We keep getting asked for a bare frame for long-range camera flying, so let's do an 8-inch FPV quadcopter frame. Pilots buy it as a kit and add their own motors, electronics and battery. Plan on 2,000 a year, at no more than about 45 dollars a kit for parts and cutting. It should weigh under 270 g and, with the propellers off, fit a case that is 350 x 300 mm and 60 mm deep inside.

The motors bolt on with four M3 screws on a 16 or 19 mm circle and need a 7.5 mm opening under the shaft. Each pushes 22 N at full throttle, and a motor shouldn't rise more than 1 mm against the body then. Propellers are 203 mm across. Keep the tips 30 mm apart and the blades 10 mm clear of the body. The heaviest battery is 0.85 kg, held by 20 mm straps, and the whole aircraft flies at about 1.6 kg. The flight boards use 30.5 or 20 mm square M3 patterns and stand 30 mm tall. The video transmitter uses 30.5 mm M3, or 25.5 or 20 mm M2. The camera is 19 mm wide and looks out at the nose.

People crash these in fields. A corner should take a 100 N knock at its tip. If one does break, the pilot should be able to replace just that corner on the spot, with one hex key and the boards left in place. Shops don't want to stock different spares for different corners. The flight boards should also come out without taking the frame apart. Wires run all over these things, so nothing should chafe them.

**Design reasoning**

**What the brief comes down to**

Three loads size the frame:
- Full throttle: 22 N up at each motor.
- Battery at full throttle: 4 × 22 N × 0.85/1.6 = 47 N down.
- Crash: 100 N at a corner tip.

The 1 mm limit on motor rise asks for stiffness, and 270 g limits how much material can supply it.

**1. Rotors wider apart than they are long**

The motors sit on a 360 mm diagonal, 271 mm apart across and 237 mm fore and aft. The nearest tips are 237 − 203 = 34 mm apart. The blades pass the nearest point of the 46 mm wide body, a nose lug, at 11.9 mm.

A square layout on the same diagonal leaves only 5 mm there. Opening the square until the gap is 10 mm takes a 263 mm pitch. With the same tips on arms set at 45°, the frame is then about 302 mm long and misses the 300 mm case.

**2. Four loose arms, not a one-piece cross**

A one-piece cross has no joints, but one broken corner scraps it. It also takes a 314 × 271 mm blank, 850 cm² of thick sheet, where four arms take about 220 cm². Loose arms answer both the repair and the price. All four have one shape, and two of them are turned over.

**3. Carbon plate, 6 mm thick in the arms**

An arm is free for 115.5 mm from the motor axis to the edge of the main plate. At 17.5 × 6 mm, I = 17.5 × 6³/12 = 315 mm⁴. With E = 50 GPa the rise is 22 × 115.5³/(3 × 50,000 × 315) = 0.72 mm. At 5 mm thick it is 1.24 mm, which fails. At 8 mm the four arms gain 40 g and the frame passes 270 g.

Other materials lose:
- Aluminium at these sizes brings the frame to about 420 g (210 g of laminate × 2.7/1.5, plus 33 g of hardware and 9 g of battery pad).
- Phenolic laminate is cheaper, but at 8 GPa the arm rises 4.5 mm.

The stock to order is 3K twill T300 carbon-epoxy plate. A set cut from phenolic serves for a trial fit and must not fly. So that none is cut for sale by mistake, the parts list names carbon both as the material of the arms and plates and as their stock.

For the knock, I charge the whole moment to the section through the outer screw hole, 15.7 mm wide net: 100 × 148/(15.7 × 6²/6) = 157 MPa. Hole edges may see about 220 MPa, an estimate still to be tested, against a strength of about 600 MPa.

**4. Roots that leave the middle free**

Arms aimed at the centre would run through the flight-board screws. These lie 35.5° off the cross axis, so front and rear roots stand 41 mm apart and clear the board screw heads by 2.4 mm.

Each root is squeezed between a 2 mm clamp plate below and a 3 mm main plate above. It has two M3 screws of its own, one of which continues into a post. A third, on the centre line, is shared with the opposite arm, each arm having half the hole. A third screw for every arm would need eight nuts in place of six. The price of sharing is that the centre screw must be slackened half a turn before an arm slides out.

At 0.8 N·m a screw clamps with about 0.8/(0.2 × 0.003) = 1,330 N. The knock asks 100 × 140.5/32 = 440 N of the inner screw, even if it works alone.

**5. The two lower plates work as a beam**

Thrust tries to fold the frame upward about its middle. The clamp plate carries the pull and the main plate the push: 2 × 22 × 118.5/8.5 = 613 N. The clamp plate's narrowest section is 24.6 × 2 mm, so it sees 12.5 MPa. The main plate has 16 × 3 mm beside its middle slot and sees 13 MPa.

The main plate is 3 mm because the press nuts have 2.5 mm shanks. In a 2 mm plate they would stand out against the arms.

Four diagonal slots in the clamp plate, 6.5 mm wide, pass the 5.7 mm heads of the board screws. The boards come out sideways with the frame closed.

**6. A deck on eight posts**

Posts 35 mm long leave 5 mm over the boards for wiring. The frame stands 52.2 mm tall over its battery pad. The middle posts leave 60.7 mm between front and rear pairs, so the boards fit between them.

The top plate is 2 mm. With the battery's 47 N in the middle of the 65.7 mm span, on the 19.5 mm left beside a strap slot, the stress is 47 × 65.7/4/(19.5 × 2²/6) = 59 MPa.

The post screws' heads stand 1.65 mm proud of the deck. They could pierce a lithium pack and set it alight, so the pack lies on a 2.5 mm pad with holes round the middle heads. The pad is solid silicone of 60 Shore A, because soft foam could be squeezed flatter than the heads. Two straps pulled to 100 N in each leg, plus the 47 N, put about 450 N on its 2,800 mm², or 0.16 MPa. At a modulus of about 3.5 MPa it gives 0.11 mm and stays 0.7 mm higher than the heads.

**7. Ends and wiring**

The main plate's nose is forked, with a 23 mm bay for the 19 mm camera. The transmitter patterns are centred 69 mm behind the middle. Motor wires run along the arms and enter between the posts. The battery lead drops through a 21 mm opening or the 17 mm tail notch.

**Making**

- Arms and all three plates: drilled and routed from sheet in one set-up. At 2,000 frames this needs no moulds, and every piece stays flat, with its lead-ins on the face that is cut from.
- Edges: tumbling rounds them about 0.2 mm. Carbon also conducts, so a chafed wire could short.
- Bought: eight M3 × 35 aluminium standoffs, six M3 press nuts and 22 ISO 7380 screws (six M3 × 12, four M3 × 16, twelve M3 × 8), all with a 2 mm hex socket.
- Battery pad: cut with a knife die from self-adhesive silicone sheet.
- Motor screws, to go loose in the kit but not in its parts list yet: sixteen ISO 7380 M3 × 8 and sixteen M3 × 10, with the same socket. Through the 6 mm arm they reach 2 and 4 mm into the motor. One that is too long reaches the windings, so the kit needs a leaflet that allows the M3 × 10 only in motors with threads more than 4 mm deep.

**Assembly**

1. Press the six nuts into the main plate from above.
2. Hold the plate face down in a fixture and lay on the four arms, then the clamp plate with its lead-ins outward.
3. Start the six arm screws.
4. Fit the middle posts with the long screws, then the end posts.
5. Compare the diagonals, then tighten to 0.8 N·m with medium threadlocker.
6. Fit the top plate and its eight screws.
7. Stick the battery pad to the deck, with its holes round the heads of the four middle screws.

To change an arm, move its motor across, take out the arm's own two screws, slacken the centre screw and slide the arm out sideways. Tighten all three on the new one.

**Check against the brief**

- Case: met, 314 × 271 × 52.2 mm in 350 × 300 × 60 mm.
- Mass: to be weighed once there is a camera holder. The frame as drawn comes to about 252 g by estimate and sixteen M3 × 10 motor screws to 12 g, which leaves 6 g for the holder. If it weighs more, the plates must be lightened.
- Tip gap and body gap: met, 34 and 11.9 mm where 30 and 10 mm are asked.
- Motor rise: to be tested. Arm bending takes 0.72 mm; the give of the clamped root comes on top.
- 100 N knock: the arm holds by calculation; the plates' ears are to be tested.
- Motor fit: met. Slots take both circles, and the shaft opening is 8.5 mm for the 7.5 mm needed.
- Boards, transmitter: met, with all patterns drilled and 35 mm of height.
- Camera: missed. It has a 23 mm bay but still needs a holder on the nose posts, which the kit must include. The camera's tilt, the place of its side screws and the holder's grip on the round posts have to be worked out.
- Battery: met by calculation, 59 MPa in the deck against a strength of about 600 MPa; the strap slots are at least 23 mm long. The pad keeps the pack 0.7 mm above the screw heads under tight straps.
- Field repair with one spare: met, with the shared screw as the extra step. One key: open until the motor screws are in the parts list; they take the same 2 mm key as the frame's. A pilot who fits M3 cap screws instead needs a second key.
- Boards out with the frame closed: met, through the clamp plate's slots.
- Chafing: edges are rounded; to be tested in use.
- 45 dollars: not costed. Flat routed pieces, one arm shape, small blanks and standard hardware serve it. Sheet, cutting, hardware, pad, motor screws and camera holder must be priced at 2,000 a year before release.

Weak spots: the sides are open, so the electronics have no cover, and the tail prongs stick out past their posts where a crash can reach them. The buyer is still to be asked whether the sides need covers. A 100 N knock puts up to about 220 MPa in a prong by estimate, to be tested along with the ears.

**Open points, not yet in the model below**

- Camera holder: holds up the sale of kits, but not the cutting of frames for test.
- Motor screws and their leaflet: to be added to the parts list before kits are sold.

design.py (build123d, millimetres) builds the pieces and their assembly, and ends with product, the parts list, where each made piece names the folder of its shop programs. Its other words: bodies: what moves as one, the first standing still; joins: how the copies of a body hold; order: each copy with the way it comes from, and how far; part_of: the larger machine; carries: the load of its use; yearly: how many are made in a year; spec: the ratings, loads, sizes and flows of such a product; tools: tool points with their payload.

FILE: design.py
"""8-inch X-frame for a long-range FPV quadcopter: four arms clamped between two plates, and a top plate on eight posts.

The nose points to -y. The origin lies under the middle of the centre bay, on the floor.
"""
import math

from build123d import *


# Laminate
# In carbon (50 GPa, 600 MPa) full thrust bends an arm 0.7 mm, an arm with its motor rings at 90 Hz, and 100 N on an arm's tip
# or a tail prong gives 160 to 220 MPa. Pieces cut from phenolic (8 GPa, 130 MPa) serve for a trial fit and are not to be flown.
STOCK = "3K twill T300 carbon-epoxy plate"  # what is ordered, and what the tools and feeds are chosen for
LAMINATE = "carbon fibre laminate"
CLAMP_T, ARM_T, MAIN_T, TOP_T = 2, 6, 3, 2
# Each piece is cut from one face and then tumbled, which rounds all edges about 0.2, so that none chafes a wire or strap
LEAD_IN = 0.3  # in the frame's screw and nut holes, on the face that is cut from; from the other, a screw's point leads it in
M3_HOLE, M2_HOLE, NUT_HOLE = 3.2, 2.2, 4.2

# Rotor axes
MOTOR_DIAGONAL, MOTOR_Y = 360, 118.5
MOTOR_X = math.sqrt((MOTOR_DIAGONAL / 2) ** 2 - MOTOR_Y**2)
ARM_ANGLE = 35.5  # from the cross axis

# Arm: u runs outward from the motor axis, v across it, away from the centre bay
ARM_W = 17.5
NECK_U, NECK_R = -11.5, 12
SHOULDER_U, SHOULDER_R = 0.5, 12
TIP_U, TIP_R, TIP_ANGLE = 25, 6, 25
SHAFT_HOLE = 8.5
MOTOR_CIRCLES = (16, 19)  # the slots take four M3 screws on either standard motor circle
WINDOW_U, WINDOW_W, WINDOW_APEX, WINDOW_R = 9.5, 12.5, 23, 2.5
EAR_SCREW_U, POST_SCREW_U = -123, -147.5  # a middle post's screw passes through the arm
ROOT_Y, ROOT_R = (20.5, 40), 7  # the two edges of the root that end on the centre line
ROOT_GAP = 0.3  # between the ends of a left and a right arm
ROOT_CORNER_R = 1
CENTRE_SCREW_Y = 32  # on the centre line, between a left and a right arm

# Waist and ears of the lower plates
WAIST_X, WAIST_Y, WAIST_R = 21.5, 18, 5
EAR_REACH = 7.5  # of the main plate beyond the ear screw
EAR_TIP_R, EAR_BACK_R = 2, 4

# Posts: standard round M3 standoffs, female at both ends
POST_D, POST_L = 5, 35
POST_CHAMFER = 0.1  # of rims and thread mouths; leaves 10 mm2 of end face to bear the screw's 1.3 kN
POST_THREAD_L = 8
NOSE_POST, TAIL_POST = (18.5, -104), (15, 104)
LUG_R = 4.5
BODY_X = NOSE_POST[0] + LUG_R

# Main plate
CAMERA_BAY_X, CAMERA_BAY_Y, CAMERA_BAY_R = 11.5, -76, 4  # room for a standard 19 mm micro camera
CAMERA_STEP_Y, CAMERA_STEP_L, CAMERA_STEP_R = -100.5, 2.5, 2
NOSE_THROAT_Y, NOSE_THROAT_R = 55, 4  # where the ears leave the nose and the tail
TAIL_THROAT_Y, TAIL_THROAT_R = 53, 8
TAIL_X, TAIL_SHOULDER_Y, TAIL_SHOULDER_R = 21, 102, 5
TAIL_HOLE, TAIL_TIP_R = (10, 114), 3.5
TAIL_NOTCH_Y, TAIL_NOTCH_R = 106.5, 4
MAIN_OPENING_D, MAIN_OPENING_YS = 13.5, (-56.5, 47, 94.5)
STACK_PITCH, MINI_PITCH = 30.5, 20  # standard flight controller and speed controller patterns
STACK_SLOT_W, STACK_SLOT_PITCH, STACK_SLOT_LS = 4.5, 18, (16.5, 27, 16.5)
VTX_Y, VTX_PITCH = 69, 25.5  # the video transmitter takes this standard pattern and both of the stack's
VTX_SLOT_Y, VTX_SLOT_W, VTX_SLOT_PITCH, VTX_SLOT_LS = 71, 3, 8.5, (13.5, 18.5, 13.5)

# Clamp plate
CLAMP_WAIST_Y = 20
CLAMP_EAR_REACH, CLAMP_EAR_V = 6.5, (-7.5, 6)  # its ears lie a little inside the arms' edges
CLAMP_END_X, CLAMP_END_Y, CLAMP_END_R = 20, 50.5, 20  # a shallow bay in each end lets the transmitter's screw heads pass
ACCESS_W = 6.5  # passes the head of an M3 stack screw, ISO 4762 or ISO 7380

# Top plate
TOP_NOTCH_Y, TOP_NOTCH_R = -93.5, 2.5
TOP_SHOULDER_Y, TOP_SHOULDER_R = 99.5, 10
PRONG_TIP, PRONG_R = (10.5, 114.5), 2
LEAD_NOTCH_Y, LEAD_NOTCH_R = 92, 4
TOP_OPENING_D, TOP_OPENING_YS = 21, (-57.5, 62)
STRAP_SLOT_Y, STRAP_SLOT_W, STRAP_SLOT_PITCH, STRAP_SLOT_LS = 3, 5.5, 18.5, (23, 26.5, 26.5, 23)

# Battery pad: holds the pack clear of the screw heads on the deck, also under tight straps
PAD_SIZE, PAD_T, PAD_R = (44, 82), 2.5, 3
PAD_HEAD_HOLE = 9  # lets the key reach the heads; the rear two run into a strap slot, where smaller ones would leave a thin web

# Fasteners
M3, M3_PITCH = 3, 0.5
HEAD_D, HEAD_H, HEAD_RIM, HEAD_FLAT_D, SOCKET_AF, SOCKET_L, SCREW_POINT = 5.7, 1.65, 0.25, 2.6, 2, 1.1, 0.35  # ISO 7380
SHORT_SCREW_L = 8
ARM_SCREW_L = 12
LONG_SCREW_L = 16
NUT_D, NUT_H, NUT_CHAMFER = 6.3, 1.5, 0.2
NUT_SHANK_L = 2.5
NUT_SHANK_D = 4.28  # drawn plain: the knurl is about 4.6 over its crests and cuts its own grooves in the plate

# Levels: the frame stands on the heads of the screws under the clamp plate
CLAMP_Z = HEAD_H
ARM_Z = CLAMP_Z + CLAMP_T
MAIN_Z = ARM_Z + ARM_T
POST_Z = MAIN_Z + MAIN_T
TOP_Z = POST_Z + POST_L
DECK_Z = TOP_Z + TOP_T


def from_arm(u, v=0):
    """Where a point of the rear left arm lies on the plates."""
    p = Vector(u, v).rotate(Axis.Z, ARM_ANGLE)
    return MOTOR_X + p.X, MOTOR_Y + p.Y


def to_arm(x, y):
    """Where a point of the plates lies on the rear left arm."""
    p = Vector(x - MOTOR_X, y - MOTOR_Y).rotate(Axis.Z, -ARM_ANGLE)
    return p.X, p.Y


def arm_edge_at(y, v):
    """The point at which the arm's edge v reaches y on the plates."""
    return from_arm((y - from_arm(0, v)[1]) / math.sin(math.radians(ARM_ANGLE)), v)


def both_sides(x, y):
    return [(-x, y), (x, y)]


def four_corners(x, y, about_y=0):
    return [(-x, about_y - y), (x, about_y - y), (x, about_y + y), (-x, about_y + y)]


def square(pitch, about_y=0):
    return four_corners(pitch / 2, pitch / 2, about_y)


def tangent_from(point, centre, radius):
    """Where a line from the point touches the circle, with the circle on its left."""
    reach = Vector(point) - Vector(centre)
    touch = Vector(centre) + (reach.normalized() * radius).rotate(Axis.Z, math.degrees(math.acos(radius / reach.length)))
    return touch.X, touch.Y


def flipped(corners):
    """The same corners on the other side of the x axis, in the order of the outline."""
    return [(x, -y, r) for x, y, r in reversed(corners)]


def rounded_polygon(corners):
    """A face through corners (x, y, radius), each rounded to its own radius."""
    with BuildSketch(mode=Mode.PRIVATE) as face:
        Polygon(*[(x, y) for x, y, _ in corners], align=None)
        for x, y, radius in corners:
            if radius:
                fillet(face.vertices().sort_by_distance((x, y, 0))[0], radius)
    return face.sketch


def cross_slots(about_y, pitch, width, lengths):
    """An evenly spaced row of round-ended slots across the body."""
    with BuildSketch(mode=Mode.PRIVATE) as row:
        for k, length in enumerate(lengths):
            with Locations((0, about_y + (k - (len(lengths) - 1) / 2) * pitch)):
                SlotOverall(length, width)
    return row.sketch


def face_edges(piece):
    """All edges of a piece's upper and lower face."""
    levels = piece.edges().group_by(Axis.Z)
    return levels[0] + levels[-1]


def mouths(piece):
    """The upper rims of the holes made last."""
    return piece.edges(Select.LAST).filter_by(GeomType.CIRCLE).group_by(Axis.Z)[-1]


EAR_SCREWS = four_corners(*from_arm(EAR_SCREW_U))
CENTRE_SCREWS = [(0, -CENTRE_SCREW_Y), (0, CENTRE_SCREW_Y)]
NUTS = EAR_SCREWS + CENTRE_SCREWS
MIDDLE_POSTS = four_corners(*from_arm(POST_SCREW_U))
END_POSTS = both_sides(*NOSE_POST) + both_sides(*TAIL_POST)
POSTS = MIDDLE_POSTS + END_POSTS
EAR_CORNER = from_arm(EAR_SCREW_U + EAR_REACH, -ARM_W / 2)


def ear_flank_at(y):
    """The point at y on the line from waist to ear, which main plate and arm share."""
    return WAIST_X + (EAR_CORNER[0] - WAIST_X) * (y - WAIST_Y) / (EAR_CORNER[1] - WAIST_Y), y


def make_arm():
    half, slope = ARM_W / 2, math.radians(TIP_ANGLE)
    apex_u = TIP_U - TIP_R + TIP_R / math.sin(slope)
    pad_side = [(NECK_U, -half, NECK_R), (SHOULDER_U, (SHOULDER_U - apex_u) * math.tan(slope), SHOULDER_R)]
    with BuildPart() as arm:
        with BuildSketch():
            add(rounded_polygon([
                (*to_arm(ROOT_GAP / 2, ROOT_Y[0]), ROOT_CORNER_R),
                (*to_arm(*ear_flank_at(ROOT_Y[0])), ROOT_R),
                (*to_arm(*EAR_CORNER), NECK_R),
                *pad_side,
                (apex_u, 0, TIP_R),
                *flipped(pad_side),
                (*to_arm(*arm_edge_at(ROOT_Y[1], half)), ROOT_R),
                (*to_arm(ROOT_GAP / 2, ROOT_Y[1]), ROOT_CORNER_R),
            ]))
            # Two arms share the centre screw, each by half a hole. An arm slides out sideways with its own two screws out
            # and the centre screw slackened half a turn; all three are tightened again on the new arm
            with Locations(to_arm(0, CENTRE_SCREW_Y)):
                Circle(M3_HOLE / 2, mode=Mode.SUBTRACT)
            Circle(SHAFT_HOLE / 2, mode=Mode.SUBTRACT)
            with PolarLocations(sum(MOTOR_CIRCLES) / 4, 4, start_angle=45):
                SlotCenterToCenter((MOTOR_CIRCLES[1] - MOTOR_CIRCLES[0]) / 2, M3_HOLE, mode=Mode.SUBTRACT)
            add(rounded_polygon([(WINDOW_U, -WINDOW_W / 2, WINDOW_R), (WINDOW_APEX, 0, WINDOW_R), (WINDOW_U, WINDOW_W / 2, WINDOW_R)]), mode=Mode.SUBTRACT)
        extrude(amount=ARM_T)
        with Locations((EAR_SCREW_U, 0), (POST_SCREW_U, 0)):
            Hole(M3_HOLE / 2)
        chamfer(mouths(arm), LEAD_IN)
    return arm.part


def make_main_plate():
    ear = [(WAIST_X, WAIST_Y, WAIST_R), (*EAR_CORNER, EAR_TIP_R), (*from_arm(EAR_SCREW_U + EAR_REACH, ARM_W / 2), EAR_BACK_R)]
    lug_x, lug_y = NOSE_POST
    notch_x = TAIL_HOLE[0] - TAIL_TIP_R
    with BuildPart() as plate:
        with BuildSketch():
            add(rounded_polygon([
                (0, CAMERA_BAY_Y, 0),
                (CAMERA_BAY_X, CAMERA_BAY_Y, CAMERA_BAY_R),
                (CAMERA_BAY_X, CAMERA_STEP_Y + CAMERA_STEP_L, CAMERA_STEP_R),
                (lug_x - LUG_R, CAMERA_STEP_Y, CAMERA_STEP_R),
                (lug_x - LUG_R, lug_y, 0),
                (BODY_X, lug_y, 0),
                (BODY_X, -NOSE_THROAT_Y, NOSE_THROAT_R),
                *flipped(ear),
                *ear,
                (TAIL_X, TAIL_THROAT_Y, TAIL_THROAT_R),
                (TAIL_X, TAIL_SHOULDER_Y, TAIL_SHOULDER_R),
                (*tangent_from((TAIL_X, TAIL_SHOULDER_Y), TAIL_HOLE, TAIL_TIP_R), 0),
                (notch_x, TAIL_HOLE[1], 0),
                (notch_x, TAIL_NOTCH_Y, TAIL_NOTCH_R),
                (0, TAIL_NOTCH_Y, 0),
            ]))
            with Locations(NOSE_POST):
                Circle(LUG_R)
            with Locations(TAIL_HOLE):
                Circle(TAIL_TIP_R)
            mirror(about=Plane.YZ)
            with Locations([(0, y) for y in MAIN_OPENING_YS]):
                Circle(MAIN_OPENING_D / 2, mode=Mode.SUBTRACT)
            add(cross_slots(0, STACK_SLOT_PITCH, STACK_SLOT_W, STACK_SLOT_LS), mode=Mode.SUBTRACT)
            add(cross_slots(VTX_SLOT_Y, VTX_SLOT_PITCH, VTX_SLOT_W, VTX_SLOT_LS), mode=Mode.SUBTRACT)
        extrude(amount=MAIN_T)
        with Locations(POSTS):
            Hole(M3_HOLE / 2)
        with Locations(NUTS):
            Hole(NUT_HOLE / 2)
        chamfer(mouths(plate), LEAD_IN)
        # Mounting holes for the stack, the video transmitter and the antenna holder
        with Locations(square(STACK_PITCH), square(MINI_PITCH), square(STACK_PITCH, VTX_Y), both_sides(*TAIL_HOLE)):
            Hole(M3_HOLE / 2)
        with Locations(square(VTX_PITCH, VTX_Y), square(MINI_PITCH, VTX_Y)):
            Hole(M2_HOLE / 2)
    return plate.part


def make_clamp_plate():
    ear_u = EAR_SCREW_U + CLAMP_EAR_REACH
    inner_r, outer_r = (pitch / math.sqrt(2) for pitch in (MINI_PITCH, STACK_PITCH))
    with BuildPart() as plate:
        with BuildSketch():
            add(rounded_polygon([
                (0, 0, 0),
                (WAIST_X, 0, 0),
                (WAIST_X, CLAMP_WAIST_Y, WAIST_R),
                (*from_arm(ear_u, CLAMP_EAR_V[0]), EAR_TIP_R),
                (*from_arm(ear_u, CLAMP_EAR_V[1]), EAR_BACK_R),
                (CLAMP_END_X, CLAMP_END_Y, CLAMP_END_R),
                (0, CLAMP_END_Y, 0),
            ]))
            mirror(about=Plane.YZ)
            mirror(about=Plane.XZ)
            # The stack screws of either pattern go up through these slots, head and all, and seat on the main plate between the arm roots.
            # The middle stays solid: it carries the pull between the front and the rear arms
            with PolarLocations((inner_r + outer_r) / 2, 4, start_angle=45):
                SlotCenterToCenter(outer_r - inner_r, ACCESS_W, mode=Mode.SUBTRACT)
        extrude(amount=CLAMP_T)
        # Holes for the frame's screws; the plate is fitted with their lead-ins downward
        with Locations(NUTS, MIDDLE_POSTS):
            Hole(M3_HOLE / 2)
        chamfer(mouths(plate), LEAD_IN)
    return plate.part


def make_top_plate():
    lug_x, lug_y = NOSE_POST
    notch_x = PRONG_TIP[0] - PRONG_R
    with BuildPart() as plate:
        with BuildSketch():
            add(rounded_polygon([
                (0, TOP_NOTCH_Y, 0),
                (lug_x - LUG_R, TOP_NOTCH_Y, TOP_NOTCH_R),
                (lug_x - LUG_R, lug_y, 0),
                (BODY_X, lug_y, 0),
                (BODY_X, TOP_SHOULDER_Y, TOP_SHOULDER_R),
                (*tangent_from((BODY_X, TOP_SHOULDER_Y), PRONG_TIP, PRONG_R), 0),
                (notch_x, PRONG_TIP[1], 0),
                (notch_x, LEAD_NOTCH_Y, LEAD_NOTCH_R),
                (0, LEAD_NOTCH_Y, 0),
            ]))
            with Locations(NOSE_POST):
                Circle(LUG_R)
            with Locations(PRONG_TIP):
                Circle(PRONG_R)
            mirror(about=Plane.YZ)
            with Locations([(0, y) for y in TOP_OPENING_YS]):
                Circle(TOP_OPENING_D / 2, mode=Mode.SUBTRACT)
            add(cross_slots(STRAP_SLOT_Y, STRAP_SLOT_PITCH, STRAP_SLOT_W, STRAP_SLOT_LS), mode=Mode.SUBTRACT)
        extrude(amount=TOP_T)
        with Locations(POSTS):
            Hole(M3_HOLE / 2)
        chamfer(mouths(plate), LEAD_IN)
    return plate.part


def make_battery_pad():
    with BuildPart() as pad:
        with BuildSketch():
            RectangleRounded(*PAD_SIZE, PAD_R)
            add(cross_slots(STRAP_SLOT_Y, STRAP_SLOT_PITCH, STRAP_SLOT_W, STRAP_SLOT_LS), mode=Mode.SUBTRACT)
            with Locations(MIDDLE_POSTS):
                Circle(PAD_HEAD_HOLE / 2, mode=Mode.SUBTRACT)
        extrude(amount=PAD_T)
    return pad.part


def make_post():
    with BuildPart() as post:
        Cylinder(POST_D / 2, POST_L, align=(Align.CENTER, Align.CENTER, Align.MIN))
        with Locations(*post.faces().filter_by(Plane.XY)):
            Hole(M3 / 2, POST_THREAD_L)
        chamfer(face_edges(post), POST_CHAMFER)
    return post.part


def make_screw(length):
    with BuildPart() as screw:
        with BuildSketch(Plane.XZ):
            with BuildLine():
                Polyline((HEAD_FLAT_D / 2, HEAD_H), (0, HEAD_H), (0, -length), (M3 / 2 - SCREW_POINT, -length), (M3 / 2, SCREW_POINT - length),
                         (M3 / 2, 0), (HEAD_D / 2, 0), (HEAD_D / 2, HEAD_RIM))
                RadiusArc((HEAD_D / 2, HEAD_RIM), (HEAD_FLAT_D / 2, HEAD_H), -M3)
            make_face()
        revolve(axis=Axis.Z)
        with BuildSketch(Plane.XY.offset(HEAD_H)):
            RegularPolygon(SOCKET_AF / 2, 6, major_radius=False)
        extrude(amount=-SOCKET_L, mode=Mode.SUBTRACT)
    return screw.part


def make_press_nut():
    with BuildPart() as nut:
        Cylinder(NUT_D / 2, NUT_H, align=(Align.CENTER, Align.CENTER, Align.MIN))
        Cylinder(NUT_SHANK_D / 2, NUT_SHANK_L, align=(Align.CENTER, Align.CENTER, Align.MAX))
        Hole(M3 / 2)
        chamfer(face_edges(nut), NUT_CHAMFER)
    return nut.part


def arm_place(x, y):
    """An arm with its motor axis at (x, y). The front left and the rear right one are turned over."""
    turned = x * y < 0
    heading = (180 if x < 0 else 0) + (-ARM_ANGLE if turned else ARM_ANGLE)
    return Pos(x, y, ARM_Z + ARM_T * turned) * Rot(0, 0, heading) * Rot(180 * turned, 0, 0)


MOTORS = four_corners(MOTOR_X, MOTOR_Y)
FROM_BELOW = Rot(180, 0, 0)

if __name__ == "__main__":
    arm, post, nut = make_arm(), make_post(), make_press_nut()
    short_screw, arm_screw, long_screw = (make_screw(length) for length in (SHORT_SCREW_L, ARM_SCREW_L, LONG_SCREW_L))
    assembly = Compound(children=[
        Pos(0, 0, MAIN_Z) * make_main_plate(),  # Main plate-1
        Pos(0, 0, ARM_Z) * FROM_BELOW * make_clamp_plate(),  # Clamp plate-1
        Pos(0, 0, TOP_Z) * make_top_plate(),  # Top plate-1
        *[arm_place(x, y) * arm for x, y in MOTORS],  # Arm
        *[Pos(x, y, POST_Z) * post for x, y in POSTS],  # Post
        *[Pos(x, y, POST_Z) * nut for x, y in NUTS],  # Press nut
        *[Pos(x, y, CLAMP_Z) * FROM_BELOW * arm_screw for x, y in NUTS],  # Arm screw
        *[Pos(x, y, CLAMP_Z) * FROM_BELOW * long_screw for x, y in MIDDLE_POSTS],  # Middle post screw
        *[Pos(x, y, MAIN_Z) * FROM_BELOW * short_screw for x, y in END_POSTS],  # End post screw
        *[Pos(x, y, DECK_Z) * short_screw for x, y in POSTS],  # Top screw
        Pos(0, 0, DECK_Z) * make_battery_pad(),  # Battery pad-1
    ])


def copies(name, first, last):
    return [f"{name}-{k}" for k in range(first, last + 1)]


UP, DOWN = [0, 0, 1], [0, 0, -1]
CARBON = "#2b2b2e plastic"
BATTERY_KG = 0.85
THRUST_N = 22  # a 2812 motor with an 8-inch propeller at full throttle on six cells, estimated
FLYING_KG = 1.6  # frame, battery, motors and electronics, estimated

product = {
    "name": "8-inch FPV quadcopter frame",
    "yearly": 2000,  # estimated
    "part_of": "8-inch FPV quadcopter",
    "pieces": {
        "Main plate": {"folder": "main_plate", "material": LAMINATE, "stock": STOCK, "finish": CARBON},
        "Clamp plate": {"folder": "clamp_plate", "material": LAMINATE, "stock": STOCK, "finish": CARBON},
        "Top plate": {"folder": "top_plate", "material": LAMINATE, "stock": STOCK, "finish": CARBON},
        "Arm": {"folder": "arm", "material": LAMINATE, "stock": STOCK, "finish": CARBON},
        "Post": {"bought": f"round standoff M3 x {POST_L}, {POST_D} across, female at both ends", "material": "aluminium 6061-T6", "finish": "black anodised", "grams": 1.5,
                 "threads": [{"male": False, "d": M3, "pitch": M3_PITCH, "from": [0, 0, end], "to": [0, 0, abs(end - POST_THREAD_L)]} for end in (0, POST_L)]},
        "Press nut": {"bought": "broaching press nut M3 with knurled shank, for a 4.2 hole", "material": "stainless steel 304", "finish": "polished stainless steel", "grams": 0.4,
                      "threads": [{"male": False, "d": M3, "pitch": M3_PITCH, "from": [0, 0, NUT_H], "to": [0, 0, -NUT_SHANK_L]}]},
        "Arm screw": {"bought": f"ISO7380 M3x{ARM_SCREW_L}", "finish": "blackened steel"},
        "Middle post screw": {"bought": f"ISO7380 M3x{LONG_SCREW_L}", "finish": "blackened steel"},
        "End post screw": {"bought": f"ISO7380 M3x{SHORT_SCREW_L}", "finish": "blackened steel"},
        "Top screw": {"bought": f"ISO7380 M3x{SHORT_SCREW_L}", "finish": "blackened steel"},
        "Battery pad": {"folder": "battery_pad", "material": "silicone rubber", "stock": f"solid silicone sheet {PAD_T} mm, 60 Shore A, self-adhesive", "finish": "#1c1c1e plastic"},
    },
    "bodies": {"frame": ["Main plate-1"]},
    # All screws are tightened to 0.8 N m with medium threadlocker, which has no join of its own here
    "joins": [[name, "Main plate-1", "press"] for name in copies("Press nut", 1, 6)] + [["Battery pad-1", "Top plate-1", "glue"]],
    # The lower stack is laid up in a fixture that holds the main plate face down.
    "order": [
        {"put": ["Main plate-1"]},
        {"put": copies("Press nut", 1, 6), "from": UP, "travel": 10},
        *[{"put": [name], "from": DOWN, "travel": 10} for name in copies("Arm", 1, 4)],
        {"put": ["Clamp plate-1"], "from": DOWN, "travel": 10},
        {"put": copies("Arm screw", 1, 6), "from": DOWN, "travel": 20},
        {"put": copies("Post", 1, 4), "from": UP, "travel": 10},
        {"put": copies("Middle post screw", 1, 4), "from": DOWN, "travel": 20},
        {"put": copies("Post", 5, 8), "from": UP, "travel": 10},
        {"put": copies("End post screw", 1, 4), "from": DOWN, "travel": 20},
        {"put": ["Top plate-1"], "from": UP, "travel": 10},
        {"put": copies("Top screw", 1, 8), "from": UP, "travel": 15},
        {"put": ["Battery pad-1"], "from": UP, "travel": 10},
    ],
    "carries": [{"on": ["Battery pad-1"], "newtons": round(BATTERY_KG * 9.81, 1)}],
    "tools": [{"on": "Battery pad-1", "at": [0, 0, DECK_Z + PAD_T], "payload_kg": BATTERY_KG}],
    "spec": {
        "size": [315, 270, None],
        "grams": 252,
        "mates": [["Arm-1", f"PCD {MOTOR_CIRCLES[1]}"], *[["Main plate-1", f"holes {pitch}"] for pitch in (STACK_PITCH, VTX_PITCH, MINI_PITCH)]],
        "loads": [{"on": name, "newtons": THRUST_N, "way": UP, "at": [x, y, MAIN_Z]} for name, (x, y) in zip(copies("Arm", 1, 4), MOTORS)]
        + [{"on": "Top plate-1", "newtons": round(len(MOTORS) * THRUST_N * BATTERY_KG / FLYING_KG), "way": DOWN}],  # the battery at full throttle
    },
}
